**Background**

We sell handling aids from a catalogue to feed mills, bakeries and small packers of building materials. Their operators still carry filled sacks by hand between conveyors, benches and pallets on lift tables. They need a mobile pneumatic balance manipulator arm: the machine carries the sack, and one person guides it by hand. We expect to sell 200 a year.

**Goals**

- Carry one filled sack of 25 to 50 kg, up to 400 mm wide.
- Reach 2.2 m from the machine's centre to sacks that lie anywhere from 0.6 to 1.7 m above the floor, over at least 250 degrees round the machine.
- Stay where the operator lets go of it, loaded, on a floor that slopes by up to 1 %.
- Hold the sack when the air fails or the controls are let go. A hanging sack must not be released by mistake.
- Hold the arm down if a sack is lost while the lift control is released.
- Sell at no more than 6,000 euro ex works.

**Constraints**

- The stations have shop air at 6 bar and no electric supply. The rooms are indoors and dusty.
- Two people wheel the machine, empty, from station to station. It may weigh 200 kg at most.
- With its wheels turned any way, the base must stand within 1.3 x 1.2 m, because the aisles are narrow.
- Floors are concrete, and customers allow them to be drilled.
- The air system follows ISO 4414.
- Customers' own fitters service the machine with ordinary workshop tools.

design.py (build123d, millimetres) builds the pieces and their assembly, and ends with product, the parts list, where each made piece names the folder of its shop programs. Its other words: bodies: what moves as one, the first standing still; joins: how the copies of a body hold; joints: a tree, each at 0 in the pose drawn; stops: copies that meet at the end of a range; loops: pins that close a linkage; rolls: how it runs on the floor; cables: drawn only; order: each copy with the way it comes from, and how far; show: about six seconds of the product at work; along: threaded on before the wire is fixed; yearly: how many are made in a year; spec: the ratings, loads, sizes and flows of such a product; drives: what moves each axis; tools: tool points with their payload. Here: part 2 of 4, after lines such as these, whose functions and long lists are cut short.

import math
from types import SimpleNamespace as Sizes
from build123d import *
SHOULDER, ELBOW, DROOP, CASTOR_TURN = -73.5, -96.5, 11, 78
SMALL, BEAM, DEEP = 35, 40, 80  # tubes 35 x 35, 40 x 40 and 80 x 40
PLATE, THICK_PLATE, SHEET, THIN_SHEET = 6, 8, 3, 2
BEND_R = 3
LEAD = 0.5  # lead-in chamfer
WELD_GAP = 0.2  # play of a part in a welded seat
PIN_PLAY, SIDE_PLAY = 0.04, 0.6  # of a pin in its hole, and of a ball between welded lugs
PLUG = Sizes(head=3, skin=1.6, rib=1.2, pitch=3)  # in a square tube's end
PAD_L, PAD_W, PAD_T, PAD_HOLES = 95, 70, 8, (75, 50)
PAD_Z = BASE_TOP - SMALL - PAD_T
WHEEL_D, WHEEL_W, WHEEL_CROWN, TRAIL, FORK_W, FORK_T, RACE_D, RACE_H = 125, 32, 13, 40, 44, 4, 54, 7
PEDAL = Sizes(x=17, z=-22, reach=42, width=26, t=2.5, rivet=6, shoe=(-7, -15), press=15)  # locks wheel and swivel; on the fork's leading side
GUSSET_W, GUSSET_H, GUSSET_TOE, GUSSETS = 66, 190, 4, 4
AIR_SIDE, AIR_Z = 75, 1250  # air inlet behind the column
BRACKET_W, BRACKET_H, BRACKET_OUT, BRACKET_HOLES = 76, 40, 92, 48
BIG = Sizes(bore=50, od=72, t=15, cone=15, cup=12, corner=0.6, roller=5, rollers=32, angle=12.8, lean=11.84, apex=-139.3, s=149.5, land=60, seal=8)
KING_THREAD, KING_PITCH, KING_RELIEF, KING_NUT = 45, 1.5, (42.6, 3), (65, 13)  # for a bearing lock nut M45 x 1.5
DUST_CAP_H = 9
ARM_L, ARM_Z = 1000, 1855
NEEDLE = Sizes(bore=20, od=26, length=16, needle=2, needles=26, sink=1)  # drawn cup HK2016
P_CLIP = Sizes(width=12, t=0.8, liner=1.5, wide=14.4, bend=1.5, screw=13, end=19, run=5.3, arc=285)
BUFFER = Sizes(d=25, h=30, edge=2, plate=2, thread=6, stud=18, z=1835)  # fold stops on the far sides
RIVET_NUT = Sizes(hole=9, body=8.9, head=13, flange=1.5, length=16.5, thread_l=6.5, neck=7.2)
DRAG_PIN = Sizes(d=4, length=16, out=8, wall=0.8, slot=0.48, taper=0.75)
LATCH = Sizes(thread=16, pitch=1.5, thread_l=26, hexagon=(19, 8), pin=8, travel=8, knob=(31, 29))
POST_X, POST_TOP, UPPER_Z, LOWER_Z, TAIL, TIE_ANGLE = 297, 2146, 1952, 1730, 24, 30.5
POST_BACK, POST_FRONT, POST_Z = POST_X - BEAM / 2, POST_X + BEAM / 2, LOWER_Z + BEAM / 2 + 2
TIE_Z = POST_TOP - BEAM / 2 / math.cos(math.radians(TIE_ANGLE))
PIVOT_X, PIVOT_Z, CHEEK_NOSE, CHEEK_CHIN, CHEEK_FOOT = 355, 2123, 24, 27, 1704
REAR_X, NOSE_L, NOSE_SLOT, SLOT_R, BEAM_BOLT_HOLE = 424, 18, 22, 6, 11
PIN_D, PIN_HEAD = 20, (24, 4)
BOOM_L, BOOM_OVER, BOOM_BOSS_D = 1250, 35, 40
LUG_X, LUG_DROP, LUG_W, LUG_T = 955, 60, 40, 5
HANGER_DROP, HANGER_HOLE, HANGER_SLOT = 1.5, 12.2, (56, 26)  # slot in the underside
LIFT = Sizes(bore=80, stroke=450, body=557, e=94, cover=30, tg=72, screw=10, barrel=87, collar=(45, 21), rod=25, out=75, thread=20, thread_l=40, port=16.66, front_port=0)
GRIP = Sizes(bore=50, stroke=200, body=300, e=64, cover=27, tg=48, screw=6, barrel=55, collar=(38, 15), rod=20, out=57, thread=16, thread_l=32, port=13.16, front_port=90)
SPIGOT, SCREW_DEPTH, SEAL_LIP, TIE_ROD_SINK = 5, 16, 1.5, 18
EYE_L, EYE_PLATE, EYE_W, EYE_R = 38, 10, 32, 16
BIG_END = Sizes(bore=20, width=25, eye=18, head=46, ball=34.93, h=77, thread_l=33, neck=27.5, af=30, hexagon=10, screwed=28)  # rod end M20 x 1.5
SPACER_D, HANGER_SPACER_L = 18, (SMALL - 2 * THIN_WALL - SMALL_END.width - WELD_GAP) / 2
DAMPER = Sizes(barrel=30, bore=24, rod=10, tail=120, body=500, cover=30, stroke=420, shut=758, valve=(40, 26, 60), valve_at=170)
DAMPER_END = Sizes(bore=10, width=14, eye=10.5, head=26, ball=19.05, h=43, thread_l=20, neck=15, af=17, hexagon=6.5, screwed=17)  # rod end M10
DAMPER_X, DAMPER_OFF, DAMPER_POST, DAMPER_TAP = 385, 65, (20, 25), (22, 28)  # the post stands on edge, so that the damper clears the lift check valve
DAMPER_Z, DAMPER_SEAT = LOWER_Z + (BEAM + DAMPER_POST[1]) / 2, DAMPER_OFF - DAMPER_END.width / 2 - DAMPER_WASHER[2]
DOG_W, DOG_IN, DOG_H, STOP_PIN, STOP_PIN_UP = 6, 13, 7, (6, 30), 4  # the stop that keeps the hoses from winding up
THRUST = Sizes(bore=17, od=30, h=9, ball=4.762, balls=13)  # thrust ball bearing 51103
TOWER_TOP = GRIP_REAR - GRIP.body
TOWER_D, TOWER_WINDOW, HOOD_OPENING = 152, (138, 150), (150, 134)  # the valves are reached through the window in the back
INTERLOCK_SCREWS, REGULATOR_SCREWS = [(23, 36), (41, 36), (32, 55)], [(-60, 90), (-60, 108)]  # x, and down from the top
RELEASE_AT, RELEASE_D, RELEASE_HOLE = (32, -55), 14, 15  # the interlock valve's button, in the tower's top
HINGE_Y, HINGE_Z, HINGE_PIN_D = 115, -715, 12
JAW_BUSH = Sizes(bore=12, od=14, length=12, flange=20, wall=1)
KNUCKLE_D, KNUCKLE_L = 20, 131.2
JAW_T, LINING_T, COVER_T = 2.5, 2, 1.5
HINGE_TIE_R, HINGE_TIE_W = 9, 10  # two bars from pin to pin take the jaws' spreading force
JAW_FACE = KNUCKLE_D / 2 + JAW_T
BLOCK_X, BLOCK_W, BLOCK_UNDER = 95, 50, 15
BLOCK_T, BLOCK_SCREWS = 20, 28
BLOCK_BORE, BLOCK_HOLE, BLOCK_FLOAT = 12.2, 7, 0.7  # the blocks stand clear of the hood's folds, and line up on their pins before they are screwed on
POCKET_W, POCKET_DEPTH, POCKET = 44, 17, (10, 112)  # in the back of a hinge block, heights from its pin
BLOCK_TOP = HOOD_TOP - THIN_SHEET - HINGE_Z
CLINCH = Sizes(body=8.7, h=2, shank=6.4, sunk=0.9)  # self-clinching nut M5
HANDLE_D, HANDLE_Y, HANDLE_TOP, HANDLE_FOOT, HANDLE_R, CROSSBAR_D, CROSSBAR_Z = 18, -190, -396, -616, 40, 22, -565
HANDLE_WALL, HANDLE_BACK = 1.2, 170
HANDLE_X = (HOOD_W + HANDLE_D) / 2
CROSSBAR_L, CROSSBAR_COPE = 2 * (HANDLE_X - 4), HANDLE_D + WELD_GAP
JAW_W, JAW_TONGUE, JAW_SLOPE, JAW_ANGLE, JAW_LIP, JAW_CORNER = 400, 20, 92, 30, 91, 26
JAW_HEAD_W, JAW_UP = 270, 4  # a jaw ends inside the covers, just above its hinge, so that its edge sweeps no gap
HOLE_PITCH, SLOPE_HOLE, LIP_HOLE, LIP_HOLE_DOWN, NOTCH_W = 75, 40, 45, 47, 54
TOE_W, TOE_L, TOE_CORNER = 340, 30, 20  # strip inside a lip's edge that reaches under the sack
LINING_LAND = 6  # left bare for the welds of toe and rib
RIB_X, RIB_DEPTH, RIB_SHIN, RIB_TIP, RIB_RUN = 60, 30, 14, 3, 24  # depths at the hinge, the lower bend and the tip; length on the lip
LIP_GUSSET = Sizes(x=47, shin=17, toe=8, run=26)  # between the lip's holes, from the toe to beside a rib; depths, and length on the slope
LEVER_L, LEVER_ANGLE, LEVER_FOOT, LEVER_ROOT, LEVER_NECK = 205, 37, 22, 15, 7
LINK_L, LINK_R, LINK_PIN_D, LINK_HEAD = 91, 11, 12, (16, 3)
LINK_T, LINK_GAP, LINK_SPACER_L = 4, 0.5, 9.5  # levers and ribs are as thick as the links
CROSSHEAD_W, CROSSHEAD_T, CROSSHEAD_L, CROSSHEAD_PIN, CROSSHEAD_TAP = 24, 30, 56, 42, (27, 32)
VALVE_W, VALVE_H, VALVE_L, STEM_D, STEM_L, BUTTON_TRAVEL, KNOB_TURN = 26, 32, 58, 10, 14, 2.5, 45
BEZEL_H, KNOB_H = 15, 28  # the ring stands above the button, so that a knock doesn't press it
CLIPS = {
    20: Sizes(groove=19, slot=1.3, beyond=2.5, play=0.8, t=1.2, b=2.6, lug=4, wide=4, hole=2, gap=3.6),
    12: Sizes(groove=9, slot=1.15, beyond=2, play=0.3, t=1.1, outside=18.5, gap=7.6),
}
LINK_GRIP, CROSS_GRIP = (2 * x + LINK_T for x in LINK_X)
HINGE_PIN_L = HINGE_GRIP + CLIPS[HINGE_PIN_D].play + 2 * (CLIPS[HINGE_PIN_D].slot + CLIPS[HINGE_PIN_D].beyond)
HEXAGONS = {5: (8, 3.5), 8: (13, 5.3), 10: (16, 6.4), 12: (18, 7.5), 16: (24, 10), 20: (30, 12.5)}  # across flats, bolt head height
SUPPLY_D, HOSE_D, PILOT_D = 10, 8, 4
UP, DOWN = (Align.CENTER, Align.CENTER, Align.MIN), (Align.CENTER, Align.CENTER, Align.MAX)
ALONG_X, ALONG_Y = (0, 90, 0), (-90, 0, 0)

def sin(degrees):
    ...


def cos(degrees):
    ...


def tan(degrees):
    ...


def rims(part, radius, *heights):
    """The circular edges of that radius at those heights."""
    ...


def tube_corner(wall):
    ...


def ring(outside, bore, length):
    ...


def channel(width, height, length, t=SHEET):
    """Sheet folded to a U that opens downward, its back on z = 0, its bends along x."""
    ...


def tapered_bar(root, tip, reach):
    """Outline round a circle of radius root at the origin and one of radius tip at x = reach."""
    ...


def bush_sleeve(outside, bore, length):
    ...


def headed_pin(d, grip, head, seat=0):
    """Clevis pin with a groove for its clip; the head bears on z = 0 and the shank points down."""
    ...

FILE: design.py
def make_handle():
    high = HANDLE_TOP - HANDLE_FOOT
    with BuildPart() as handle:
        with BuildLine() as path:
            FilletPolyline((-HANDLE_X, HANDLE_BACK, 0), (-HANDLE_X, 0, 0), (-HANDLE_X, 0, high), (HANDLE_X, 0, high), (HANDLE_X, 0, 0), (HANDLE_X, HANDLE_BACK, 0), radius=HANDLE_R)
        with BuildSketch(Plane((-HANDLE_X, HANDLE_BACK, 0), z_dir=(0, -1, 0))):
            Circle(HANDLE_D / 2)
            Circle(HANDLE_D / 2 - HANDLE_WALL, mode=Mode.SUBTRACT)
        sweep(path=path.wire())
    return handle.part


def make_crossbar():
    with BuildPart() as bar:
        with BuildSketch(Plane.YZ):
            Circle(CROSSBAR_D / 2)
            Circle(CROSSBAR_D / 2 - HANDLE_WALL, mode=Mode.SUBTRACT)
        extrude(amount=CROSSBAR_L / 2, both=True)
        with BuildSketch():  # copes, open to the rear so that it is laid on from the front
            with GridLocations(2 * HANDLE_X, 0, 2, 1):
                Circle(CROSSBAR_COPE / 2)
                Rectangle(CROSSBAR_COPE, CROSSBAR_D, align=(Align.CENTER, Align.MIN))
        extrude(amount=CROSSBAR_D, both=True, mode=Mode.SUBTRACT)
    return bar.part


def make_hinge_block():
    """The origin is on the hinge's axis; the hood's wall is toward -y."""
    with BuildPart() as block:
        with BuildSketch(Plane.YZ) as side:
            with Locations((-BLOCK_T / 2, -BLOCK_UNDER)):
                Rectangle(BLOCK_T, BLOCK_UNDER + BLOCK_TOP, align=Align.MIN)
            chamfer(side.vertices().group_by(Axis.Y)[-1].sort_by(Axis.X)[0], BEND_R)  # clears the hood's bend
            Circle(BLOCK_BORE / 2, mode=Mode.SUBTRACT)
        extrude(amount=BLOCK_W / 2, both=True)
        chamfer(rims(block, BLOCK_BORE / 2, 0), LEAD)
        with Locations((0, 0, BLOCK_TOP)):
            with GridLocations(BLOCK_SCREWS, 0, 2, 1):
                Hole(6 / 2, SCREW_DEPTH + 4)  # M6
        with BuildSketch(Plane.XZ.offset(-BLOCK_T / 2)):
            with Locations((0, sum(POCKET) / 2)):
                RectangleRounded(POCKET_W, POCKET[1] - POCKET[0], SLOT_R)
        extrude(amount=POCKET_DEPTH, mode=Mode.SUBTRACT)
    return block.part


JAW_SETBACK = (BEND_R + JAW_T / 2) * tan(JAW_ANGLE / 2)  # from a corner of the middle line to the start of its bend
KNEE = Vector(0, JAW_T / 2 - JAW_FACE, -JAW_TONGUE)
SHIN = KNEE + Vector(0, -sin(JAW_ANGLE), -cos(JAW_ANGLE)) * JAW_SLOPE
INSIDE_KNEE, INSIDE_SHIN = (Vector(corner.Y + JAW_T / 2, corner.Z - JAW_T / 2 * tan(JAW_ANGLE / 2)) for corner in (KNEE, SHIN))


def make_jaw():
    """The origin is on the hinge's axis, and the jaw flares toward -y."""
    slope = Plane(KNEE, x_dir=(1, 0, 0), z_dir=(0, -cos(JAW_ANGLE), sin(JAW_ANGLE)))
    with BuildPart() as jaw:
        with BuildSketch(Plane.YZ):
            with BuildLine():
                FilletPolyline((KNEE.Y, JAW_UP), (KNEE.Y, KNEE.Z), (SHIN.Y, SHIN.Z), (SHIN.Y, SHIN.Z - JAW_LIP), radius=BEND_R + JAW_T / 2)
            trace(line_width=JAW_T)
        extrude(amount=JAW_W / 2, both=True)
        fillet(jaw.edges().filter_by(Axis.Y).group_by(Axis.Z)[0], JAW_CORNER)
        with BuildSketch(slope):
            for k in (-1, 1):
                Polygon(*[(k * JAW_HEAD_W / 2, DEEP), (k * JAW_HEAD_W / 2, -JAW_SETBACK), (k * JAW_W / 2, JAW_SETBACK - JAW_SLOPE), (k * JAW_W / 2, DEEP)][::k], align=None)
            with GridLocations(2 * BLOCK_X, 0, 2, 1):  # notches for the hinge blocks, run out through the bend
                with Locations((0, -JAW_SETBACK - JAW_T)):
                    Rectangle(NOTCH_W, DEEP, align=(Align.CENTER, Align.MIN))
            with Locations((0, -JAW_SLOPE / 2)):
                with GridLocations(HOLE_PITCH, 0, 4, 1):
                    Circle(SLOPE_HOLE / 2)
        extrude(amount=BEAM, both=True, mode=Mode.SUBTRACT)
        with BuildSketch(Plane.XZ.offset(-SHIN.Y)):
            with Locations((0, SHIN.Z - LIP_HOLE_DOWN)):
                with GridLocations(HOLE_PITCH, 0, 5, 1):
                    Circle(LIP_HOLE / 2)
        extrude(amount=JAW_T, both=True, mode=Mode.SUBTRACT)
    return jaw.part


def make_jaw_lining():
    """Rubber inside each end of a lip, so that a sack doesn't slide along it."""
    with BuildPart() as lining:
        with BuildSketch() as outline:
            with Locations((JAW_W / 2, -BEND_R)):
                Rectangle(JAW_W / 2 - RIB_X - LINING_LAND, JAW_LIP - BEND_R - LINING_LAND, align=Align.MAX)
            fillet(outline.vertices().sort_by_distance((JAW_W / 2, -JAW_LIP, 0))[0], JAW_CORNER)
            with Locations((0, -LIP_HOLE_DOWN)):
                with GridLocations(HOLE_PITCH, 0, 5, 1):
                    Circle(LIP_HOLE / 2, mode=Mode.SUBTRACT)
        extrude(amount=LINING_T / 2, both=True)
    return lining.part


def make_jaw_toe():
    """Its straight edge, along x, is welded to the lip."""
    with BuildPart() as toe:
        with BuildSketch() as outline:
            Rectangle(TOE_W, TOE_L, align=(Align.CENTER, Align.MIN))
            fillet(outline.vertices().group_by(Axis.Y)[-1], TOE_CORNER)
        extrude(amount=JAW_T)
    return toe.part


def make_knuckle():
    return bush_sleeve(KNUCKLE_D, JAW_BUSH.od, KNUCKLE_L)


def make_jaw_rib():
    inside, knee, shin = -KNUCKLE_D / 2, INSIDE_KNEE, INSIDE_SHIN
    tip = shin - Vector(0, RIB_RUN)
    with BuildPart() as rib:
        with BuildSketch() as outline:
            Polygon((inside, inside), knee, shin, tip, tip + Vector(RIB_TIP, 0), shin + Vector(RIB_SHIN, 0), (inside + RIB_DEPTH, knee.Y), (inside + RIB_DEPTH, 0), (0, 0), align=None)
            fillet(outline.vertices().sort_by_distance(shin)[0], 2 * BEND_R)  # clears the jaw's bend
            Circle((KNUCKLE_D + WELD_GAP) / 2, mode=Mode.SUBTRACT)
        extrude(amount=LINK_T / 2, both=True)
    return rib.part


def make_lip_gusset():
    shin = INSIDE_SHIN
    top, foot = shin + Vector(sin(JAW_ANGLE), cos(JAW_ANGLE)) * LIP_GUSSET.run, Vector(shin.X, SHIN.Z - JAW_LIP + JAW_T)
    with BuildPart() as gusset:
        with BuildSketch() as outline:
            Polygon(top, shin, foot, foot + Vector(LIP_GUSSET.toe, 0), shin + Vector(LIP_GUSSET.shin, 0), top + Vector(GUSSET_TOE, 0), align=None)
            fillet(outline.vertices().sort_by_distance(shin)[0], 2 * BEND_R)
        extrude(amount=LINK_T / 2, both=True)
    return gusset.part


def make_hinge_tie():
    with BuildPart() as tie:
        with BuildSketch() as outline:
            Rectangle(2 * HINGE_Y, HINGE_TIE_W)
            with GridLocations(2 * HINGE_Y, 0, 2, 1):
                Circle(HINGE_TIE_R)
            fillet(outline.vertices().filter_by_position(Axis.X, -HINGE_Y, HINGE_Y), 2 * HINGE_TIE_R)
        extrude(amount=SHEET / 2, both=True)
        with GridLocations(2 * HINGE_Y, 0, 2, 1):
            Hole(HINGE_PIN_D / 2)
    return tie.part


def make_jaw_lever():
    """Its foot straddles the knuckle, and is welded round it and to the jaw below it."""
    seat = KNUCKLE_D + WELD_GAP
    with BuildPart() as lever:
        with BuildSketch():
            add(tapered_bar(LEVER_ROOT, LEVER_NECK, LEVER_L), rotation=LEVER_ANGLE)
            Circle(LEVER_FOOT)
            with PolarLocations(LEVER_L, 1, LEVER_ANGLE):
                Circle(LINK_R)
                Circle(LINK_PIN_D / 2, mode=Mode.SUBTRACT)
            Circle(seat / 2, mode=Mode.SUBTRACT)
            Rectangle(LEVER_FOOT, seat, align=(Align.MAX, Align.CENTER), mode=Mode.SUBTRACT)
            split(bisect_by=Plane.YZ.offset(-KNUCKLE_D / 2))
        extrude(amount=LINK_T / 2, both=True)
    return lever.part


def make_link():
    with BuildPart() as link:
        with BuildSketch():
            SlotCenterToCenter(LINK_L, 2 * LINK_R)
        extrude(amount=LINK_T / 2, both=True)
        with GridLocations(LINK_L, 0, 2, 1):
            Hole(LINK_PIN_D / 2)
    return link.part


def make_crosshead():
    with BuildPart() as head:
        Box(CROSSHEAD_W, CROSSHEAD_T, CROSSHEAD_L, align=DOWN)
        Hole(GRIP.thread / 2, CROSSHEAD_TAP[0])  # M16 x 1.5, the cylinder's rod thread
        Hole((GRIP.thread - 1.5) / 2, CROSSHEAD_TAP[1])
        with Locations(Location((0, 0, -CROSSHEAD_PIN), ALONG_X)):
            Hole(LINK_PIN_D / 2)
    return head.part


def make_link_spacer():
    return ring(SPACER_D, HANGER_HOLE, LINK_SPACER_L)


def make_link_pin():
    return headed_pin(LINK_PIN_D, LINK_GRIP, LINK_HEAD)


def make_cross_pin():
    return headed_pin(LINK_PIN_D, CROSS_GRIP, LINK_HEAD)


def make_hinge_pin():
    clip = CLIPS[HINGE_PIN_D]
    with BuildPart() as pin:
        Cylinder((HINGE_PIN_D - PIN_PLAY) / 2, HINGE_PIN_L)
        chamfer(pin.edges().filter_by(GeomType.CIRCLE), LEAD)
        with Locations((0, 0, HINGE_PIN_L / 2 - clip.beyond - clip.slot), (0, 0, clip.beyond - HINGE_PIN_L / 2)):
            add(ring(HINGE_PIN_D, clip.groove, clip.slot), mode=Mode.SUBTRACT)
    return pin.part


# ---- Bought parts


def hexagon(across, height, at=0):
    with BuildPart() as part:
        with BuildSketch(Plane.XY.offset(at)):
            RegularPolygon(across / 2, 6, major_radius=False)
        extrude(amount=height)
    return part.part


def hex_bolt(d, length):
    with BuildPart() as bolt:
        add(hexagon(*HEXAGONS[d]))
        Cylinder(d / 2, length, align=DOWN)
        chamfer(rims(bolt, d / 2, -length), 0.6)
    return bolt.part


def hex_nut(d, height, insert=0):
    with BuildPart() as nut:
        add(hexagon(HEXAGONS[d][0], height))
        if insert:
            with Locations((0, 0, height)):
                Cone(0.47 * HEXAGONS[d][0], 0.4 * HEXAGONS[d][0], insert, align=UP)
        Hole(d / 2)
    return nut.part


def socket_screw(d, length, head, height, button=False):
    with BuildPart() as screw:
        Cylinder(head / 2, height, align=UP)
        if button:  # a dome from a low rim up to the flat round the socket
            rim, flat = 0.2 * height, 0.45 * d
            centre = (flat**2 + height**2 - (head / 2) ** 2 - rim**2) / (2 * (height - rim))
            with Locations((0, 0, centre)):
                Sphere(math.hypot(flat, height - centre), mode=Mode.INTERSECT)
        else:
            chamfer(rims(screw, head / 2, height), 0.1 * d)
        Cylinder(d / 2, length, align=DOWN)
        add(hexagon((0.6 if button else 0.8) * d, height, 0.45 * height), mode=Mode.SUBTRACT)
    return screw.part


def circlip(d):
    c = CLIPS[d]
    inner, across = c.groove / 2, (c.gap + c.wide) / 2
    down = math.sqrt((inner + c.lug - c.hole) ** 2 - across**2)
    with BuildPart() as clip:
        with BuildSketch() as flat:
            with Locations((0, 0.2 * c.b)):
                Circle(inner + 0.8 * c.b)
            with Locations((-across, -0.6 * inner), (across, -0.6 * inner)):
                Rectangle(c.wide, inner + c.lug, align=(Align.CENTER, Align.MAX))
            Circle(inner + c.lug, mode=Mode.INTERSECT)
            Circle(inner, mode=Mode.SUBTRACT)
            Rectangle(c.gap, inner + 2 * c.lug, align=(Align.CENTER, Align.MAX), mode=Mode.SUBTRACT)
            fillet(flat.vertices(), 0.15 * c.b)
            with Locations((-across, -down), (across, -down)):
                Circle(c.hole / 2, mode=Mode.SUBTRACT)  # for the pliers
        extrude(amount=c.t)
    return clip.part


def e_clip(d):
    """Open toward +x."""
    c = CLIPS[d]
    with BuildPart() as clip:
        with BuildSketch():
            Circle(c.outside / 2)
            Circle(c.groove / 2, mode=Mode.SUBTRACT)
            Rectangle(c.outside, c.gap, align=(Align.MIN, Align.CENTER), mode=Mode.SUBTRACT)
        extrude(amount=c.t)
    return clip.part


def make_clinch_nut():
    with BuildPart() as nut:
        Cylinder(CLINCH.body / 2, CLINCH.h, align=UP)
        Cylinder(CLINCH.shank / 2, CLINCH.sunk, align=DOWN)
        Hole(5 / 2)
    return nut.part


def make_handle_plug():
    """Seats on z = 0. Its three ribs are drawn as the tube's bore squeezes them"""
    bore = HANDLE_D - 2 * HANDLE_WALL
    with BuildPart() as plug:
        Cylinder(HANDLE_D / 2, 4, align=UP)
        fillet(rims(plug, HANDLE_D / 2, 4), 2)
        Cylinder(bore / 2 - 1.5, 12, align=DOWN)
        with Locations(*[(0, 0, -z) for z in (4, 7, 10)]):
            Cylinder(bore / 2, 1)
        Cylinder(bore / 2 - 3, 12, align=DOWN, mode=Mode.SUBTRACT)
    return plug.part


def tube_plug(wall, ribs):
    """Seats on z = 0. Its ribs are drawn as the tube's bore squeezes them"""
    bore, corner = SMALL - 2 * wall, tube_corner(wall)
    sleeve, deep = bore - 2 * PLUG.rib, ribs * PLUG.pitch + LEAD
    with BuildPart() as plug:
        with BuildSketch():
            RectangleRounded(SMALL, SMALL, corner)
        extrude(amount=PLUG.head)
        fillet(plug.faces().sort_by(Axis.Z)[-1].edges(), 0.4 * PLUG.head)
        Box(sleeve, sleeve, deep, align=DOWN)
        with BuildSketch(*[Plane.XY.offset(-(k + 1) * PLUG.pitch) for k in range(ribs)]):
            RectangleRounded(bore, bore, corner - wall)
        extrude(amount=0.9)
        Box(sleeve - 2 * PLUG.skin, sleeve - 2 * PLUG.skin, deep, align=DOWN, mode=Mode.SUBTRACT)
    return plug.part


def make_stop_pin():
    d, length = STOP_PIN
    lead = d / 5
    with BuildPart() as pin:
        with Locations((0, 0, lead)):
            Cylinder(d / 2, length - lead, align=UP)
        fillet(rims(pin, d / 2, length), 0.08 * d)
        Cone(d / 2 - lead * tan(15), d / 2, lead, align=UP)
    return pin.part


def make_drag_pin():
    p = DRAG_PIN
    with BuildPart() as pin:
        Cylinder(p.d / 2, p.length, align=DOWN)
        chamfer(pin.edges().filter_by(GeomType.CIRCLE), p.taper, p.wall / 2)
        Hole(p.d / 2 - p.wall)
        Box(p.slot, p.d, p.length, align=(Align.CENTER, Align.MAX, Align.MAX), mode=Mode.SUBTRACT)
    return pin.part


def make_latch_body():
    """Its hexagon seats on z = 0."""
    with BuildPart() as body:
        add(hexagon(*LATCH.hexagon))
        Cylinder(LATCH.thread / 2, LATCH.thread_l, align=DOWN)
        chamfer(rims(body, LATCH.thread / 2, -LATCH.thread_l), 0.6 * LATCH.pitch)
        Hole(LATCH.pin / 2 + 0.03)
    return body.part


def make_latch_pin():
    """Drawn with its pin out."""
    r, high, low, tip = LATCH.knob[0] / 2, LATCH.knob[1], LATCH.hexagon[1] + 0.3, -LATCH.thread_l - LATCH.travel
    with BuildPart() as pin:
        with Locations((0, 0, tip)):
            Cylinder(LATCH.pin / 2, low + 1 - tip, align=UP)
        chamfer(rims(pin, LATCH.pin / 2, tip), 0.08 * LATCH.pin)
        with BuildSketch(Plane.XZ):
            with BuildLine():
                neck = Spline((0.62 * r, low), (0.94 * r, low + 0.55 * high), tangents=((-0.1, 1), (1, 0.9)))
                rim = ThreePointArc(neck @ 1, (r, low + 0.65 * high), (0.93 * r, low + 0.76 * high))
                crown = Spline(rim @ 1, (0, low + high), tangents=((-0.6, 0.5), (-1, 0)))
                Polyline(crown @ 1, (0, low), neck @ 0)
            make_face()
        revolve(axis=Axis.Z)
    return pin.part


CLIP_AXIS, CLIP_LEGS = SUPPLY_D / 2 + P_CLIP.liner + P_CLIP.t, 2 * P_CLIP.t + 0.2


def make_clip_band():
    """Its lower leg lies on z = 0, and the hose runs along y."""
    c = P_CLIP
    loop, bend, upper = CLIP_AXIS - c.t / 2, c.bend + c.t / 2, CLIP_LEGS - c.t / 2
    fall = math.degrees(math.asin((CLIP_AXIS - upper - bend) / (loop + bend)))
    heel = (loop + bend) * cos(fall)
    with BuildPart() as band:
        with BuildLine(Plane.XZ) as path:
            Line((c.end, c.t / 2), (0, c.t / 2))
            CenterArc((0, CLIP_AXIS), loop, -90, -270 - fall)
            CenterArc((heel, upper + bend), bend, 180 - fall, 90 + fall)
            Line((heel, upper), (c.end, upper))
        with BuildSketch(Plane((c.end, 0, c.t / 2), x_dir=(0, 1, 0), z_dir=(-1, 0, 0))):
            Rectangle(c.width, c.t)
        sweep(path=path.line)
        with Locations((c.screw, 0)):
            Hole(5.3 / 2)
        fillet(band.edges().filter_by(Axis.Z).group_by(Axis.X)[-1], 0.4 * c.width)
    return band.part


def make_clip_liner():
    c = P_CLIP
    with BuildPart() as liner:
        with BuildSketch(Plane.YZ) as section:  # grips the band's edges
            with Locations((0, c.liner / 2)):
                Rectangle(c.wide, c.liner + 2 * c.t)
            with Locations((0, c.t / 2)):
                Rectangle(c.width + 0.1, c.t + 0.1, mode=Mode.SUBTRACT)
            Rectangle(c.width - 4, 2 * c.t, mode=Mode.SUBTRACT)
        extrude(amount=c.run)
        revolve(section.sketch, axis=Axis((0, 0, CLIP_AXIS), (0, 1, 0)), revolution_arc=c.arc)
        split(bisect_by=Plane.XY)
    return liner.part


def make_rivet_nut():
    """Drawn as it is before its neck is folded behind the wall"""
    n = RIVET_NUT
    with BuildPart() as nut:
        Cylinder(n.head / 2, n.flange, align=UP)
        Cylinder(n.body / 2, n.length, align=DOWN)
        chamfer(rims(nut, n.body / 2, -n.length), 0.4)
        with Locations((0, 0, -n.length / 2 - 0.3)):
            with PolarLocations(n.body / 2, 24):  # straight knurl
                Box(0.3, 0.06 * n.body, n.length - 0.6, mode=Mode.SUBTRACT)
        Hole(BUFFER.thread / 2)
        with Locations((0, 0, n.thread_l - n.length)):
            Cylinder(n.neck / 2, n.length, align=UP, mode=Mode.SUBTRACT)
    return nut.part


def grommet(g):
    """The panel reaches down from z = 0. Its round edges are drawn as chamfers"""
    with BuildPart() as part:
        with Locations((0, 0, g.flange / 2), (0, 0, -SHEET - g.flange / 2)):
            Cylinder(g.outside / 2, g.flange)
        Cylinder(g.hole / 2, SHEET, align=DOWN)
        Hole(g.bore / 2)
        chamfer(rims(part, g.outside / 2, g.flange, -SHEET - g.flange), 0.4 * g.flange)
    return part.part


def flanged_bush(b):
    with BuildPart() as bush:
        Cylinder(b.flange / 2, b.wall, align=UP)
        Cylinder(b.od / 2, b.length - b.wall, align=DOWN)
        Hole(b.bore / 2)
    return bush.part


def taper_cup(b):
    with BuildPart() as cup:
        Cylinder(b.od / 2, b.cup, align=UP)
        fillet(rims(cup, b.od / 2, 0), b.corner)
        Cone(0.04 - b.apex * tan(b.angle), 0.04 + (b.cup - b.apex) * tan(b.angle), b.cup, align=UP, mode=Mode.SUBTRACT)
    return cup.part


def taper_cone(b):
    """Cone and rollers as one piece"""
    half, long = b.angle - b.lean, 0.68 * b.cone
    low, high = b.t - 0.87 * b.cone, b.t - 0.19 * b.cone
    r_low, r_high = ((z - b.apex) * tan(b.lean - half) + 0.05 for z in (low, high))
    with BuildPart() as cone:
        with BuildSketch(Plane.XZ):
            Polygon((b.bore / 2, b.t - b.cone), (r_low + 0.12 * b.roller, b.t - b.cone), (r_low + 0.12 * b.roller, low), (r_low, low), (r_high, high), (r_high + 0.35 * b.roller, high), (r_high + 0.35 * b.roller, b.t), (b.bore / 2, b.t), align=None)
        revolve(axis=Axis.Z)
        fillet(rims(cone, b.bore / 2, b.t), b.corner)
        with Locations(*[Rot(0, 0, 360 * k / b.rollers) * Pos(0, 0, b.apex) * Rot(0, b.lean, 0) * Pos(0, 0, b.s) for k in range(b.rollers)]):
            Cone((b.s - long / 2) * tan(half), (b.s + long / 2) * tan(half), long)
    return cone.part


def lip_seal(b):
    r, h, w = b.land / 2, (b.od - b.land) / 2, b.seal
    case = [(0.93, 0), (1, 0.1), (1, 0.9), (0.93, 1), (0.76, 1), (0.72, 0.95), (0.72, 0.28)]
    lip = [(0.3, 0.28), (0.25, 0.42), (0.36, 0.8), (0.3, 0.95), (0.23, 0.95), (0, 0.72), (0.205, 0.28), (0.22, 0)]
    with BuildPart() as seal:
        with BuildSketch(Plane.XZ):
            Polygon(*[(r + a * h, z * w) for a, z in case], *[(r + a * w, z * w) for a, z in lip], align=None)
        revolve(axis=Axis.Z)
    return seal.part


def make_bearing_nut():
    with BuildPart() as nut:
        Cylinder(KING_NUT[0] / 2, KING_NUT[1], align=UP)
        chamfer(rims(nut, KING_NUT[0] / 2, 0), 2)
        Hole(KING_THREAD / 2)
        with PolarLocations(KING_NUT[0] / 2, 4):
            Box(5, 6, 2 * KING_NUT[1], mode=Mode.SUBTRACT)
    return nut.part


def make_dust_cap():
    with BuildPart() as cap:
        Cylinder(BIG.od / 2, DUST_CAP_H, align=DOWN)
        with Locations((0, 0, -2)):
            Cylinder(BIG.od / 2 - 2.5, DUST_CAP_H, align=DOWN, mode=Mode.SUBTRACT)
    return cap.part


def make_needle_cup():
    with BuildPart() as cup:
        Cylinder(NEEDLE.od / 2, NEEDLE.length)
        chamfer(cup.edges().filter_by(GeomType.CIRCLE), LEAD)
        Cylinder(NEEDLE.od / 2 - 1, NEEDLE.length - 2, mode=Mode.SUBTRACT)
        Hole(NEEDLE.bore / 2 + 0.4)
    return cup.part


def make_needles():
    """Cage and needles as one piece that turns with the cup"""
    middle, room = (NEEDLE.bore + NEEDLE.needle) / 2, NEEDLE.length - 2
    with BuildPart() as needles:
        Cylinder(middle + 0.5, room - 0.2)
        Hole(middle - 0.4)
        with PolarLocations(middle, NEEDLE.needles):
            Cylinder(NEEDLE.needle / 2 - 0.01, room - 1.4)
    return needles.part


def thrust_washer(bore, clear=0.02):
    with BuildPart() as washer:
        add(ring(THRUST.od, bore, (THRUST.h - 0.55 * THRUST.ball) / 2))
        with Locations((0, 0, THRUST.h / 2 + 0.02 * THRUST.ball - clear)):
            Torus((THRUST.bore + THRUST.od) / 4, 0.52 * THRUST.ball, mode=Mode.SUBTRACT)
    return washer.part


def make_thrust_housing_washer():
    """Washer, cage and balls as one piece"""
    track = (THRUST.bore + THRUST.od) / 4
    with BuildPart() as washer:
        with Locations((0, 0, THRUST.h / 2)):
            Cylinder(track + 0.58 * THRUST.ball, 0.35 * THRUST.ball)
            Cylinder(track - 0.58 * THRUST.ball, THRUST.ball, mode=Mode.SUBTRACT)
            with PolarLocations(track, THRUST.balls):
                Sphere(THRUST.ball / 2)
        add(thrust_washer(THRUST.bore + 1, clear=-0.2))
    return washer.part


def rod_end_body(e):
    with BuildPart() as body:
        Cylinder(e.head / 2, e.eye, rotation=ALONG_Y)
        fillet(body.edges().filter_by(GeomType.CIRCLE), 0.15 * e.eye)
        add(hexagon(e.af, e.hexagon, -e.h))
        with Locations((0, 0, -e.h)):
            Cylinder(e.neck / 2, e.h - e.ball / 4 - e.head / 4, align=UP)
            Cylinder(e.bore / 2, e.thread_l, align=UP, mode=Mode.SUBTRACT)
        with Locations((0, e.eye / 2, 0), (0, -e.eye / 2, 0)):
            Cylinder(0.35 * e.ball + 0.15 * e.head, 0.1 * e.eye, rotation=ALONG_Y, mode=Mode.SUBTRACT)  # the race lies below the eye's faces
        Sphere(e.ball / 2 + 0.03, mode=Mode.SUBTRACT)
    return body.part


def rod_end_ball(e):
    with BuildPart() as ball:
        Sphere(e.ball / 2)
        Box(e.ball, e.width, e.ball, mode=Mode.INTERSECT)
        Cylinder(e.bore / 2, e.width, rotation=(90, 0, 0), mode=Mode.SUBTRACT)
    return ball.part


def cylinder_cover(c, front):
    """Cylinders have the front face on z = 0, the rod toward +z and the rear port toward +y."""
    face, way = (0, -1) if front else (-c.body, 1)
    lobe = (c.e - c.tg) / 2
    with BuildPart() as cover:
        with BuildSketch(Plane.XY.offset(face)):
            Rectangle(c.e - lobe / 2, c.e - lobe / 2)
            Rectangle(c.e, c.e / 3)
            Rectangle(c.e / 3, c.e)
            with GridLocations(c.tg, c.tg, 2, 2):
                RectangleRounded(2 * lobe, 2 * lobe, 0.7 * lobe)
                Circle(c.screw / 2, mode=Mode.SUBTRACT)
        extrude(amount=way * c.cover)
        with Locations((0, 0, face + way * c.cover)):
            Cylinder(c.bore / 2, 2 * SPIGOT)  # centres the barrel
            Cylinder(c.rod / 2 + 4, 1.5 * c.cover, mode=Mode.SUBTRACT)  # cushion chamber
        if front:
            Cylinder(c.collar[0] / 2, c.collar[1], align=UP)
            Hole(c.rod / 2 + 0.2)
            with Locations((0, 0, c.collar[1] - SEAL_LIP)):
                Cylinder(c.rod / 2 + 2, c.collar[1] + c.cover, align=DOWN, mode=Mode.SUBTRACT)  # seat of the rod seal and the bush
        with Locations(Pos(0, 0, face + way * c.cover / 2) * Rot(0, 0, c.front_port * front) * Rot(*ALONG_Y)):
            Cylinder(c.port / 2, c.e, align=UP, mode=Mode.SUBTRACT)
            with Locations((0.22 * c.e, 0, c.e / 2)):
                Cylinder(2.5, 2 * SPIGOT, mode=Mode.SUBTRACT)  # cushion screw, sunk
    return cover.part


def cylinder_barrel(c, lobed=False):
    """A plain tube, or a profile whose lobes hide the tie rods."""
    with BuildPart() as barrel:
        with BuildSketch():
            Circle(c.barrel / 2)
            if lobed:
                for turn in (45, -45):
                    SlotCenterToCenter(c.tg * math.sqrt(2), c.screw + 3, rotation=turn)
                with GridLocations(c.tg, c.tg, 2, 2):
                    Circle(c.screw / 2 + 0.2, mode=Mode.SUBTRACT)
            Circle(c.bore / 2, mode=Mode.SUBTRACT)
        extrude(amount=c.body - 2 * c.cover)
    return barrel.part


def cylinder_tie_rod(c):
    with BuildPart() as rod:
        Cylinder(c.screw / 2, c.body - 2 * TIE_ROD_SINK, align=UP)
    return rod.part


def piston_length(c):
    return c.body - 2 * (c.cover + SPIGOT) - c.stroke


def cylinder_rod(c):
    """Rod, piston and cushion sleeves, drawn in."""
    back = c.cover + SPIGOT - c.body
    with BuildPart() as rod:
        with Locations((0, 0, back)):
            Cylinder(c.bore / 2 - 0.1, piston_length(c), align=UP)
            Cylinder(c.rod / 2, c.out - c.thread_l - back, align=UP)
            Cylinder(c.thread / 2, c.out - back, align=UP)
        with Locations((0, 0, back + piston_length(c) / 2)):
            Cylinder(c.rod / 2 + 3.5, piston_length(c) + c.cover)
            add(piston_seal(c), mode=Mode.SUBTRACT)
        chamfer(rims(rod, c.thread / 2, c.out), 1)
    return rod.part


def piston_seal(c):
    with BuildPart() as seal:
        Cylinder(c.bore / 2, 6)
        Hole(c.bore / 2 - 5)
    return seal.part


def rod_bush(c):
    return ring(c.rod + 4, c.rod + 0.1, c.collar[1])


def rod_seal(c):
    return ring(c.rod + 4, c.rod, SPIGOT)


def make_rear_eye():
    """The origin is the pin's axis, and the cylinder sits on its plate, toward +z."""
    with BuildPart() as eye:
        with BuildSketch(Plane.XY.offset(EYE_L)):
            RectangleRounded(LIFT.e, LIFT.e, 8)
            with GridLocations(LIFT.tg, LIFT.tg, 2, 2):
                Circle(11 / 2, mode=Mode.SUBTRACT)
        extrude(amount=-EYE_PLATE)
        with BuildSketch(Plane.XZ):
            Circle(EYE_R)
            Rectangle(2 * EYE_R, EYE_L, align=(Align.CENTER, Align.MIN))
            Circle(PIN_D / 2, mode=Mode.SUBTRACT)
        extrude(amount=EYE_W / 2, both=True)
    return eye.part


AXLE = Vector(-TRAIL, 0, WHEEL_D / 2 - PAD_Z)

def make_castor_plate():
    with BuildPart() as plate:
        with BuildSketch():
            RectangleRounded(PAD_L, PAD_W, 6)
            with GridLocations(*PAD_HOLES, 2, 2):
                Circle(9 / 2, mode=Mode.SUBTRACT)
        extrude(amount=-FORK_T)
        Cylinder(0.46 * RACE_D, FORK_T + RACE_H / 2, align=DOWN)  # upper ball race
        Cylinder(6, 2 * FORK_T + RACE_H + 0.2, align=DOWN)  # king pin, riveted under the fork
        with Locations((0, 0, -2 * FORK_T - RACE_H - 0.2)):
            Cylinder(9, 3, align=DOWN)
    return plate.part


def make_castor_fork():
    top = -FORK_T - RACE_H
    with BuildPart() as fork:
        with Locations((0, 0, top)):
            add(channel(FORK_W, WHEEL_D, 2 * WHEEL_D, FORK_T))
        with BuildSketch(Plane.XZ):
            with Locations((AXLE.X, AXLE.Z)):
                Circle(13)
            Polygon((-RACE_D / 2, top), (AXLE.X - 13, AXLE.Z), (AXLE.X + 10, AXLE.Z - 8), (RACE_D / 2, top - RACE_H), (RACE_D / 2, top), align=None)
        extrude(amount=FORK_W, both=True, mode=Mode.INTERSECT)
        with Locations((0, 0, top)):
            Cylinder(RACE_D / 2, RACE_H / 2 - 0.05, align=UP)  # lower ball race and dust ring
        Hole(6.1)
        with Locations(Location(AXLE, ALONG_Y)):
            Cylinder(5, FORK_W + 16)
            add([hexagon(16, 6, FORK_W / 2), hexagon(16, 6, -FORK_W / 2 - 6)])
        with Locations(Location((PEDAL.x, 0, PEDAL.z), ALONG_Y)):
            Cylinder(PEDAL.rivet / 2, FORK_W)
    return fork.part


def make_castor_pedal():
    """The origin is its rivet. Trodden down, its shoe bears on the tread; its latch and the swivel's pawl are left out"""
    with BuildPart() as pedal:
        with BuildSketch(Plane.XZ):
            Rectangle(PEDAL.reach, PEDAL.t, align=(Align.MIN, Align.CENTER))
            SlotCenterPoint(Vector(PEDAL.shoe) / 2, PEDAL.shoe, FORK_T)
        extrude(amount=PEDAL.width / 2, both=True)
        with Locations(Rot(*ALONG_Y)):
            Cylinder(PEDAL.rivet / 2 + PEDAL.t, FORK_W - 2 * FORK_T - 0.4)
            Hole(PEDAL.rivet / 2 + 0.05)
    return pedal.part


def make_castor_wheel():
    with BuildPart() as wheel:
        Cylinder(WHEEL_D / 2, WHEEL_W)
        fillet(wheel.edges().filter_by(GeomType.CIRCLE), WHEEL_CROWN)
        with Locations((0, 0, WHEEL_W / 2), (0, 0, -WHEEL_W / 2)):
            Cylinder(0.36 * WHEEL_D, WHEEL_W / 2, mode=Mode.SUBTRACT)
        Cylinder(16, FORK_W - 2 * FORK_T - 0.4)
        Hole(5.1)
    return wheel.part


def make_buffer():
    with BuildPart() as buffer:
        with Locations((0, 0, BUFFER.plate)):
            Cylinder(BUFFER.d / 2, BUFFER.h - BUFFER.plate, align=UP)
        fillet(rims(buffer, BUFFER.d / 2, BUFFER.h), BUFFER.edge)
    return buffer.part


def make_buffer_plate():
    """Seats on z = 0; the rubber is bonded to it."""
    with BuildPart() as plate:
        Cylinder(BUFFER.d / 2 - 0.3, BUFFER.plate, align=UP)
        Cylinder(BUFFER.thread / 2, BUFFER.stud, align=DOWN)
        chamfer(rims(plate, BUFFER.thread / 2, -BUFFER.stud), 0.7)
    return plate.part


def make_grease_nipple():
    with BuildPart() as nipple:
        Cylinder(3, 5.5, align=DOWN)
        chamfer(nipple.edges().group_by(Axis.Z)[0], 0.6)
        with BuildSketch():
            RegularPolygon(3.5, 6, major_radius=False, rotation=30)
        extrude(amount=3)
        with BuildSketch(Plane.XZ):
            Polygon((0, 3), (3, 3), (2.45, 4.4), (2.45, 5.8), (3.25, 6.8), (3.25, 7.9), (1.6, 10.5), (0, 10.5), align=None)
        revolve(axis=Axis.Z)
        with Locations((0, 0, 10.5)):
            Cylinder(1, 1, mode=Mode.SUBTRACT)
        with Locations((0, 0, 9.6)):
            Sphere(0.9)  # the ball that closes it
        with Locations((0, 0, -5.5)):
            Cylinder(1.25, 8.5, align=UP, mode=Mode.SUBTRACT)
    return nipple.part


QUARTER, EIGHTH, STUD_HEX = 13.16, 9.73, (16, 5.5)  # threads G1/4 and G1/8; hexagon of a push-in elbow
SUPPLY_ELBOW = Sizes(tube=SUPPLY_D, body=18, axis=16.5, reach=27, collar=3, orifice=7)
HOSE_ELBOW = Sizes(tube=HOSE_D, body=15, axis=15.5, reach=23.5, collar=2.5, orifice=5.6)


def push_in_elbow(e):
    """Seats on z = 0; the tube goes in from +x."""
    with BuildPart() as elbow:
        add(hexagon(*STUD_HEX))
        Cylinder(QUARTER / 2, 7, align=DOWN)
        Cylinder(e.body / 2 - 0.5, e.axis, align=UP)
        with Locations(Location((0, 0, e.axis), ALONG_X)):
            Sphere(e.body / 2 + 0.3)
            Cylinder(e.body / 2, e.reach - e.collar, align=UP)
            Cylinder(e.tube / 2 + 2, e.reach, align=UP)  # release collar
            Cylinder(e.tube / 2 + 0.1, e.reach, align=UP, mode=Mode.SUBTRACT)
        with Locations((0, 0, e.axis)):
            Hole(e.orifice / 2, 2 * e.axis)
    return elbow.part


THROTTLE_SEAT, THROTTLE_STEM = 25, 4  # of the speed controller in the clamp's elbow


def make_clamp_elbow():
    with BuildPart() as elbow:
        add(push_in_elbow(HOSE_ELBOW))
        with Locations((0, 0, THROTTLE_SEAT)):
            Cylinder(HOSE_ELBOW.body / 2 - 1, 5, align=DOWN)
            Hole(THROTTLE_STEM / 2, THROTTLE_STEM)
    return elbow.part


def make_speed_knob():
    """Needle, lock nut and knob as one piece"""
    with BuildPart() as knob:
        Cylinder(THROTTLE_STEM / 2, 2 * THROTTLE_STEM)
        add(hexagon(9, 2.5))
        with Locations((0, 0, THROTTLE_STEM)):
            Cylinder(4.5, 4, align=UP)
        chamfer(rims(knob, 4.5, THROTTLE_STEM + 4), LEAD)
    return knob.part


def sockets(*ports):
    """Push-in sockets, each (place, outward direction, tube): the room for the tube's end."""
    return [Solid.make_cylinder(tube / 2 + 0.1, 8, Plane(place, z_dir=-Vector(way))) for place, way, tube in ports]


Y_L, Y_PITCH, UNION_L = 40, 14, 26


def make_y_connector():
    with BuildPart() as body:
        Cylinder(8.5, Y_L / 2, align=DOWN)
        with BuildSketch(Plane.XY.offset(-Y_L)):
            SlotCenterToCenter(Y_PITCH, 15)
        extrude(amount=0.6 * Y_L)
        add(sockets(((0, 0, 0), (0, 0, 1), SUPPLY_D), *[((k * Y_PITCH / 2, 0, -Y_L), (0, 0, -1), HOSE_D) for k in (-1, 1)]), mode=Mode.SUBTRACT)
    return body.part


BRANCH_L, BRANCH_D, BRANCH_OFF = 44, 17, 12
BRANCH_PORTS = {"in": ((0, 0, 0), (1, 0, 0), SUPPLY_D), "out": ((-BRANCH_L, 0, 0), (-1, 0, 0), SUPPLY_D), "branch": ((-BRANCH_L, 0, -BRANCH_OFF), (-1, 0, 0), PILOT_D)}


def make_branch_connector():
    with BuildPart() as body:
        with Locations(Location((-BRANCH_L, 0, 0), ALONG_X)):
            Cylinder(BRANCH_D / 2, BRANCH_L, align=UP)
            with Locations((BRANCH_OFF, 0)):
                Cylinder(5, BRANCH_L / 2, align=UP)
        add(sockets(*BRANCH_PORTS.values()), mode=Mode.SUBTRACT)
    return body.part


def make_union():
    with BuildPart() as body:
        Cylinder(7, UNION_L, align=DOWN)
        chamfer(body.edges().filter_by(GeomType.CIRCLE), 1)
        Hole(HOSE_D / 2 + 0.1)
    return body.part


# Push-in ports of the valves behind the control plate: the plate's inner face is y = 0, and z counts from the valve's middle.
CLAMP_PORTS = {"supply": ((VALVE_W / 2, 31, 0), (1, 0, 0), HOSE_D), "close": ((0, VALVE_L, 7), (0, 1, 0), HOSE_D), "open": ((VALVE_W / 2, 16, 3), (1, 0, 0), HOSE_D),
               "pilot": ((-8, VALVE_L, -9), (0, 1, 0), PILOT_D), "signal": ((6, VALVE_L, -9), (0, 1, 0), PILOT_D), "release": ((4, 22, -VALVE_H / 2), (0, 0, -1), PILOT_D)}
LIFT_PORTS = {"supply": ((0, 30, -VALVE_H / 2), (0, 0, -1), HOSE_D), "lift": ((0, VALVE_L, -8), (0, 1, 0), HOSE_D), "pilot": ((0, VALVE_L, 7), (0, 1, 0), PILOT_D)}
INTERLOCK, INTERLOCK_AT = (32, 28, 38), (32, 45)  # size; x and down from the top
INTERLOCK_PORTS = {"permit": ((8, 28, 14), (0, 1, 0), PILOT_D), "out": ((-8, 22, -19), (0, 0, -1), PILOT_D)}
RELEASE_SEAT = (RELEASE_AT[0] - INTERLOCK_AT[0], RELEASE_AT[1] + TOWER_D / 2 - SHEET, INTERLOCK_AT[1] + 2)
REGULATOR, REGULATOR_AT = (50, 36, 34), (-77, 97)
REGULATOR_PORTS = {"in": ((7, 28, 17), (0, 0, 1), HOSE_D), "out": ((-18, 28, -17), (0, 0, -1), HOSE_D), "signal": ((18, 36, 0), (0, 1, 0), PILOT_D)}


def panel_valve(ports):
    with BuildPart() as valve:
        Box(VALVE_W, VALVE_L, VALVE_H, align=(Align.CENTER, Align.MIN, Align.CENTER))
        fillet(valve.edges().filter_by(Axis.Y), 2)
        Cylinder(22 / 2, SHEET + 6, rotation=(90, 0, 0), align=UP)  # threaded neck M22 x 1
        with Locations(Location((0, -SHEET - 6, 0), (90, 0, 0))):
            Hole(STEM_D / 2 + 0.05, STEM_L + BUTTON_TRAVEL)
        add(sockets(*ports.values()), mode=Mode.SUBTRACT)
    return valve.part


def make_bezel():
    with BuildPart() as bezel:
        Cylinder(31 / 2, BEZEL_H, align=UP)
        chamfer(rims(bezel, 31 / 2, BEZEL_H), 2)
        Hole(22 / 2)
    return bezel.part


def push_button(d):
    with BuildPart() as button:
        with Locations((0, 0, BUTTON_TRAVEL)):
            Cylinder(d / 2, 6, align=UP)
            Cylinder(STEM_D / 2, STEM_L + BUTTON_TRAVEL, align=DOWN)
        fillet(rims(button, d / 2, BUTTON_TRAVEL + 6), 2)
    return button.part


def make_knob():
    with BuildPart() as knob:
        Cylinder(10.5, 8, align=UP)
        Cylinder(STEM_D / 2, STEM_L, align=DOWN)
        with BuildSketch():
            SlotOverall(20, 8)
        extrude(amount=KNOB_H)
    return knob.part


def screwed_valve(size, at, screws, ports):
    with BuildPart() as valve:
        Box(*size, align=(Align.CENTER, Align.MIN, Align.CENTER))
        fillet(valve.edges().filter_by(Axis.Y), 3)
        with Locations(*[Location((x - at[0], 0, at[1] - down), ALONG_Y) for x, down in screws]):
            Cylinder(4 / 2, 9, align=UP, mode=Mode.SUBTRACT)
        add(sockets(*ports.values()), mode=Mode.SUBTRACT)
    return valve.part


def make_interlock_valve():
    with BuildPart() as valve:
        add(screwed_valve(INTERLOCK, INTERLOCK_AT, INTERLOCK_SCREWS, INTERLOCK_PORTS))
        with Locations(RELEASE_SEAT):
            Cylinder(RELEASE_D / 2, RELEASE_SEAT[2] - INTERLOCK[2] / 2, align=DOWN)
            Hole(STEM_D / 2 + 0.05, STEM_L + BUTTON_TRAVEL)
    return valve.part


def make_regulator():
    with BuildPart() as regulator:
        add(screwed_valve(REGULATOR, REGULATOR_AT, REGULATOR_SCREWS, REGULATOR_PORTS))
        with Locations(Location((-16, 0, 5), (90, 0, 0))):
            Cylinder(11, 16, align=UP)  # setting knob, beside the plate
    return regulator.part


# Check valves that are screwed straight into a cylinder's port
LIFT_CHECK, CLAMP_CHECK = Sizes(thread=LIFT.port, across=22, nose=30, h=33), Sizes(thread=GRIP.port, across=17, nose=24, h=27)
LIFT_CHECK_PORTS = {"lift": ((LIFT_CHECK.nose, 0, 13), (1, 0, 0), HOSE_D), "pilot": ((LIFT_CHECK.nose, 0, 22), (1, 0, 0), PILOT_D), "branch": ((-LIFT_CHECK.across / 2, 0, 22), (-1, 0, 0), PILOT_D)}
GAUGE_PORT = Location((0, 13, 25), ALONG_Y)
CLAMP_CHECK_PORTS = {name: ((CLAMP_CHECK.nose, 0, z), (1, 0, 0), tube) for name, z, tube in (("close", 13, HOSE_D), ("pilot", 22, PILOT_D))}


def check_valve(v, ports):
    with BuildPart() as valve:
        Cylinder(v.thread / 2, 8, align=DOWN)
        add(hexagon(v.across, 6))
        with BuildSketch(Plane.XY.offset(v.h)):
            Circle(v.across / 2)
            Rectangle(v.nose, 16, align=(Align.MIN, Align.CENTER))
        extrude(amount=6 - v.h)
        Cylinder(3, v.h + 2, align=UP)  # pin of the manual release
        add(sockets(*ports.values()), mode=Mode.SUBTRACT)
    return valve.part


def make_lift_check_valve():
    with BuildPart() as valve:
        add(check_valve(LIFT_CHECK, LIFT_CHECK_PORTS))
        with Locations(GAUGE_PORT):
            Cylinder(7, 8, align=DOWN)
            Hole(EIGHTH / 2, 8)
    return valve.part


# The valve under the lift check valve that tells whether the sack is set down.
LOAD_PORTS = {name: ((12, 0, z), (1, 0, 0), PILOT_D) for name, z in (("in", 20), ("out", 11))}


def make_load_valve():
    with BuildPart() as valve:
        Cylinder(EIGHTH / 2, 6, align=DOWN)
        add(hexagon(14, 5))
        Cylinder(6.5, 26, align=UP)
        with Locations((0, 0, 6)):
            Box(12, 10, 19, align=(Align.MIN, Align.CENTER, Align.MIN))
        add(sockets(*LOAD_PORTS.values()), mode=Mode.SUBTRACT)
    return valve.part


DAMPER_PORT = ((28, 0, DAMPER.valve_at), (0, 0, -1), PILOT_D)
DAMPER_PISTON, DAMPER_THREAD_END = DAMPER.body - 2 * DAMPER.cover - DAMPER.stroke, DAMPER_END.h - DAMPER_END.screwed


def make_damper_barrel():
    """The origin is its rear ball's centre; the block with throttle and stop valve is toward +x."""
    d = DAMPER
    with BuildPart() as barrel:
        with Locations((0, 0, d.tail)):
            Cylinder(d.barrel / 2, d.body, align=UP)
            Cylinder(d.rod / 2, d.tail - DAMPER_THREAD_END, align=DOWN)
        chamfer(rims(barrel, d.barrel / 2, d.tail, d.tail + d.body), 2)
        with Locations((0, 0, d.valve_at)):
            Box(*d.valve, align=(Align.MIN, Align.CENTER, Align.MIN))
        with Locations(Location((d.valve[0], 0, d.valve_at + 0.7 * d.valve[2]), ALONG_X)):
            Cylinder(7, 10, align=UP)  # the throttle's knob
        with Locations((0, 0, d.tail + d.cover)):
            Cylinder(d.bore / 2, d.stroke + DAMPER_PISTON, align=UP, mode=Mode.SUBTRACT)
            Cylinder(d.rod / 2 + 0.03, d.body, align=UP, mode=Mode.SUBTRACT)
        add(sockets(DAMPER_PORT), mode=Mode.SUBTRACT)
    return barrel.part


def make_damper_rod():
    """Rod and piston, drawn in."""
    d = DAMPER
    with BuildPart() as rod:
        with Locations((0, 0, d.tail + d.cover)):
            Cylinder(d.bore / 2 - 0.03, DAMPER_PISTON, align=UP)
            Cylinder(d.rod / 2, d.shut - DAMPER_THREAD_END - d.tail - d.cover, align=UP)
    return rod.part


def set_screw(d, length):
    with BuildPart() as screw:
        Cylinder(d / 2, length, align=DOWN)
        chamfer(rims(screw, d / 2, -length), 0.12 * d)
        add(hexagon(d / 2, -0.6 * d), mode=Mode.SUBTRACT)
    return screw.part


def make_silencer():
    """It lies flush in its port, under the damper."""
    with BuildPart() as silencer:
        Cylinder(LIFT.port / 2, 8, align=DOWN)
        add(hexagon(8, -5), mode=Mode.SUBTRACT)
    return silencer.part


FILTER, FILTER_DOWN = 40, 44  # the body's size, and its middle below the bracket's screws


def make_filter_regulator():
    """Ports along x, the bracket on y = 0 and the gauge toward -y."""
    with BuildPart() as unit:
        with BuildSketch(Plane.XZ):
            Rectangle(FILTER, FILTER_DOWN, align=(Align.CENTER, Align.MIN))
            with Locations((0, FILTER_DOWN)):
                RectangleRounded(BRACKET_HOLES + 14, 18, 3)
                with GridLocations(BRACKET_HOLES, 0, 2, 1):
                    Circle(5.5 / 2, mode=Mode.SUBTRACT)
        extrude(amount=2)
        with Locations((0, -FILTER / 2 - 2, 0)):
            Box(FILTER, FILTER, FILTER)
            Cylinder(15, 62, align=UP)  # setting knob
            Cylinder(17, 85, align=DOWN)  # bowl
            Cylinder(4, 100, align=DOWN)  # drain
            Cylinder(QUARTER / 2, FILTER, rotation=ALONG_X, mode=Mode.SUBTRACT)
            Cylinder(EIGHTH / 2, FILTER, rotation=(90, 0, 0), align=UP, mode=Mode.SUBTRACT)
    return unit.part


GAUGE_D, GAUGE_NECK, GAUGE_DIAL = 39, 8, 29


def make_gauge():
    with BuildPart() as gauge:
        Cylinder(EIGHTH / 2, 8, align=DOWN)
        Box(14, 14, GAUGE_NECK, align=UP)
        with Locations((0, 0, GAUGE_NECK)):
            Cylinder(GAUGE_D / 2, GAUGE_DIAL + 5 - GAUGE_NECK, align=UP)
        fillet(rims(gauge, GAUGE_D / 2, GAUGE_NECK, GAUGE_DIAL + 5), 1)
        with Locations((0, 0, GAUGE_DIAL)):
            Cylinder(GAUGE_D / 2 - 2.5, 5, align=UP, mode=Mode.SUBTRACT)
            Cylinder(1.5, 1, align=UP)
        with BuildSketch(Plane.XY.offset(GAUGE_DIAL + 0.6)):  # pointer
            Circle(2.5)
            Polygon((-1, -5), (1, -5), (0.2, 14), (-0.2, 14), align=None)
        extrude(amount=0.5)
    return gauge.part


def make_gauge_dial():
    with BuildPart() as dial:
        with BuildSketch(Plane.XY.offset(GAUGE_DIAL)):
            Circle(GAUGE_D / 2 - 2.5)
            Circle(1.5, mode=Mode.SUBTRACT)
            with PolarLocations(14.5, 11, -45, 270, endpoint=True):
                Rectangle(2.5, 0.5, mode=Mode.SUBTRACT)
        extrude(amount=0.5)
    return dial.part


COCK = Sizes(length=42, thread=9, af=20, bore=8, ball=11.2, stem=5, neck=16.74, h=27, reach=24, vent=2, eye=4.5)  # ball valve along x; shut, it vents the machine's side and takes a padlock


def make_shut_off_valve():
    male = COCK.thread - COCK.length / 2
    with BuildPart() as body:
        with Locations(Location((male, 0, 0), ALONG_X)):
            Cylinder(COCK.af / 2 - 0.5, COCK.length - COCK.thread - 1, align=UP)
            Cylinder(QUARTER / 2, COCK.thread, align=DOWN)
        chamfer(body.edges().group_by(Axis.X)[0], 0.06 * QUARTER)
        for start, width in ((male, 5), (COCK.length / 2, -COCK.thread - 2)):
            with BuildSketch(Plane.YZ.offset(start)):
                RegularPolygon(COCK.af / 2, 6, major_radius=False)
            extrude(amount=width)
        Cylinder(COCK.stem / 2 + 2.5, COCK.neck, align=UP)
        with BuildSketch(Plane.XY.offset(COCK.neck)):
            SlotCenterPoint((0, -COCK.reach / 4), (0, -COCK.reach / 2), 2 * COCK.eye)
            with Locations((0, -COCK.reach / 2)):
                Circle(COCK.eye / 2, mode=Mode.SUBTRACT)
        extrude(amount=-2)
        Cylinder(COCK.vent / 2, COCK.af, rotation=ALONG_Y, align=UP, mode=Mode.SUBTRACT)
        with Locations(Location((COCK.length / 2, 0, 0), ALONG_X)):
            Hole(COCK.bore / 2, COCK.length)
            Hole(QUARTER / 2, COCK.thread)
        Sphere(COCK.ball / 2 + 0.15, mode=Mode.SUBTRACT)
        Cylinder(COCK.stem / 2 + 0.1, COCK.h, align=UP, mode=Mode.SUBTRACT)
    return body.part


def make_shut_off_handle():
    with BuildPart() as handle:
        Sphere(COCK.ball / 2)
        Cylinder(COCK.stem / 2, COCK.neck + 1, align=UP)
        Cylinder(COCK.bore / 2, COCK.length, rotation=ALONG_X, mode=Mode.SUBTRACT)
        Cylinder(COCK.vent / 2, COCK.af, rotation=ALONG_Y, align=DOWN, mode=Mode.SUBTRACT)
        with BuildSketch(Plane.XY.offset(COCK.h)):
            Circle(COCK.stem / 2 + 2.5)
            SlotOverall(COCK.reach, 5.5)
            with Locations((COCK.reach / 2, 0)):
                Circle(COCK.eye)
                Circle(COCK.eye / 2, mode=Mode.SUBTRACT)
        extrude(amount=COCK.neck + 0.3 - COCK.h)
        fillet(handle.faces().sort_by(Axis.Z)[-1].edges(), 0.8)
        with Locations((0, 0, COCK.h)):  # the screw that holds it on the stem
            Cylinder(2.2, 2.4, mode=Mode.SUBTRACT)
            with Locations((0, 0, -0.7)):
                Cylinder(2, 1.2)
                Box(2.6, 0.6, 1.4, mode=Mode.SUBTRACT)
    return handle.part


def make_coupling_plug():
    with BuildPart() as plug:
        Cylinder(QUARTER / 2, 8, align=DOWN)
        add(hexagon(14, 5))
        Cylinder(5, 25, align=UP)
        with Locations((0, 0, 11)):
            Cylinder(6, 4, align=UP)
        Hole(3.6)
    return plug.part


def hose_tie(w, h, low, high, out=SUPPLY_D + 0.5):
    """Strap round a tube along x, and round what lies on its +y side from z = low to high."""
    inside = [(-w / 2, -h / 2), (w / 2, -h / 2), (w / 2 + out, low), (w / 2 + out, high), (w / 2, h / 2), (-w / 2, h / 2)]
    with BuildSketch() as room:
        Polygon(*inside, align=None)
    with BuildPart() as strap:
        with BuildSketch(Plane.YZ):
            add(offset(room.sketch, 1.3, mode=Mode.PRIVATE))
            add(room.sketch, mode=Mode.SUBTRACT)
        extrude(amount=2.4, both=True)
        with Locations((0, w / 2 + out + 0.5, (low + high) / 2)):
            Box(7.9, 5.6, 8, align=(Align.CENTER, Align.MIN, Align.CENTER))
    return strap.part


# ---- Places

ARM = Rot(0, 0, SHOULDER)
FRAME = ARM * Pos(ARM_L, 0, 0) * Rot(0, 0, ELBOW)
TIE = FRAME * Pos(POST_BACK, 0, TIE_Z) * Rot(0, 0, 180) * Rot(0, TIE_ANGLE, 0)
BOOM = FRAME * Pos(PIVOT_X, 0, PIVOT_Z) * Rot(0, DROOP, 0)
LUG = BOOM * Pos(LUG_X, 0, -LUG_DROP)
TIP = BOOM * Pos(BOOM_L, 0, -HANGER_DROP)
HANGER = TIP * Rot(0, -DROOP, 0)
CLAMP = Pos(TIP.position)
AIR = Rot(0, 0, AIR_SIDE + 90) * Pos(0, -BRACKET_OUT, AIR_Z)
FILTER_AT = AIR * Pos(0, -FILTER / 2 - 2, -FILTER_DOWN)
STANDING, ACROSS, SIDEWAYS, OVER = Rot(90, 0, 0), Rot(*ALONG_Y), Rot(*ALONG_X), Rot(180, 0, 0)

_span = (FRAME.inverse() * LUG).position - Vector(REAR_X, 0, LOWER_Z)
EYE = FRAME * Pos(REAR_X, 0, LOWER_Z) * Rot(0, math.degrees(math.atan2(_span.X, _span.Z)), 0) * Rot(0, 0, 180)
LIFT_AT = EYE * Pos(0, 0, EYE_L + LIFT.body)
LIFT_SHUT = EYE_L + LIFT.body + LIFT.out - BIG_END.screwed + BIG_END.h
LIFT_OUT = _span.length - LIFT_SHUT
LIFT_END = EYE * Pos(0, 0, _span.length)
CHECK_AT = LIFT_AT * Pos(0, LIFT.e / 2, LIFT.cover / 2 - LIFT.body) * ACROSS * Rot(0, 0, 90)
LOAD_AT = CHECK_AT * GAUGE_PORT

_reach = (FRAME.inverse() * LUG).position - Vector(DAMPER_X, 0, DAMPER_Z)
DAMPER_AT = FRAME * Pos(DAMPER_X, -DAMPER_OFF, DAMPER_Z) * Rot(0, math.degrees(math.atan2(_reach.X, _reach.Z)), 0)
DAMPER_OUT = _reach.length - DAMPER.shut
DAMPER_ENDS = [DAMPER_AT * OVER, DAMPER_AT * Pos(0, 0, _reach.length)]
DAMPER_BALLS = [FRAME * Pos(DAMPER_X, -DAMPER_OFF, DAMPER_Z), LUG * Pos(0, -DAMPER_OFF, 0)]

GRIP_AT = CLAMP * Pos(0, 0, TOWER_TOP) * OVER
CROSSHEAD_IN = TOWER_TOP - (GRIP.out - GRIP.thread_l) - 8  # under the rod's jam nut, drawn in
LEVER_Y, LEVER_Z = LEVER_L * cos(LEVER_ANGLE) - HINGE_Y, HINGE_Z + LEVER_L * sin(LEVER_ANGLE)
LINK_LEAN = math.degrees(math.asin(LEVER_Y / LINK_L))
CROSS_Z = LEVER_Z + LINK_L * cos(LINK_LEAN)
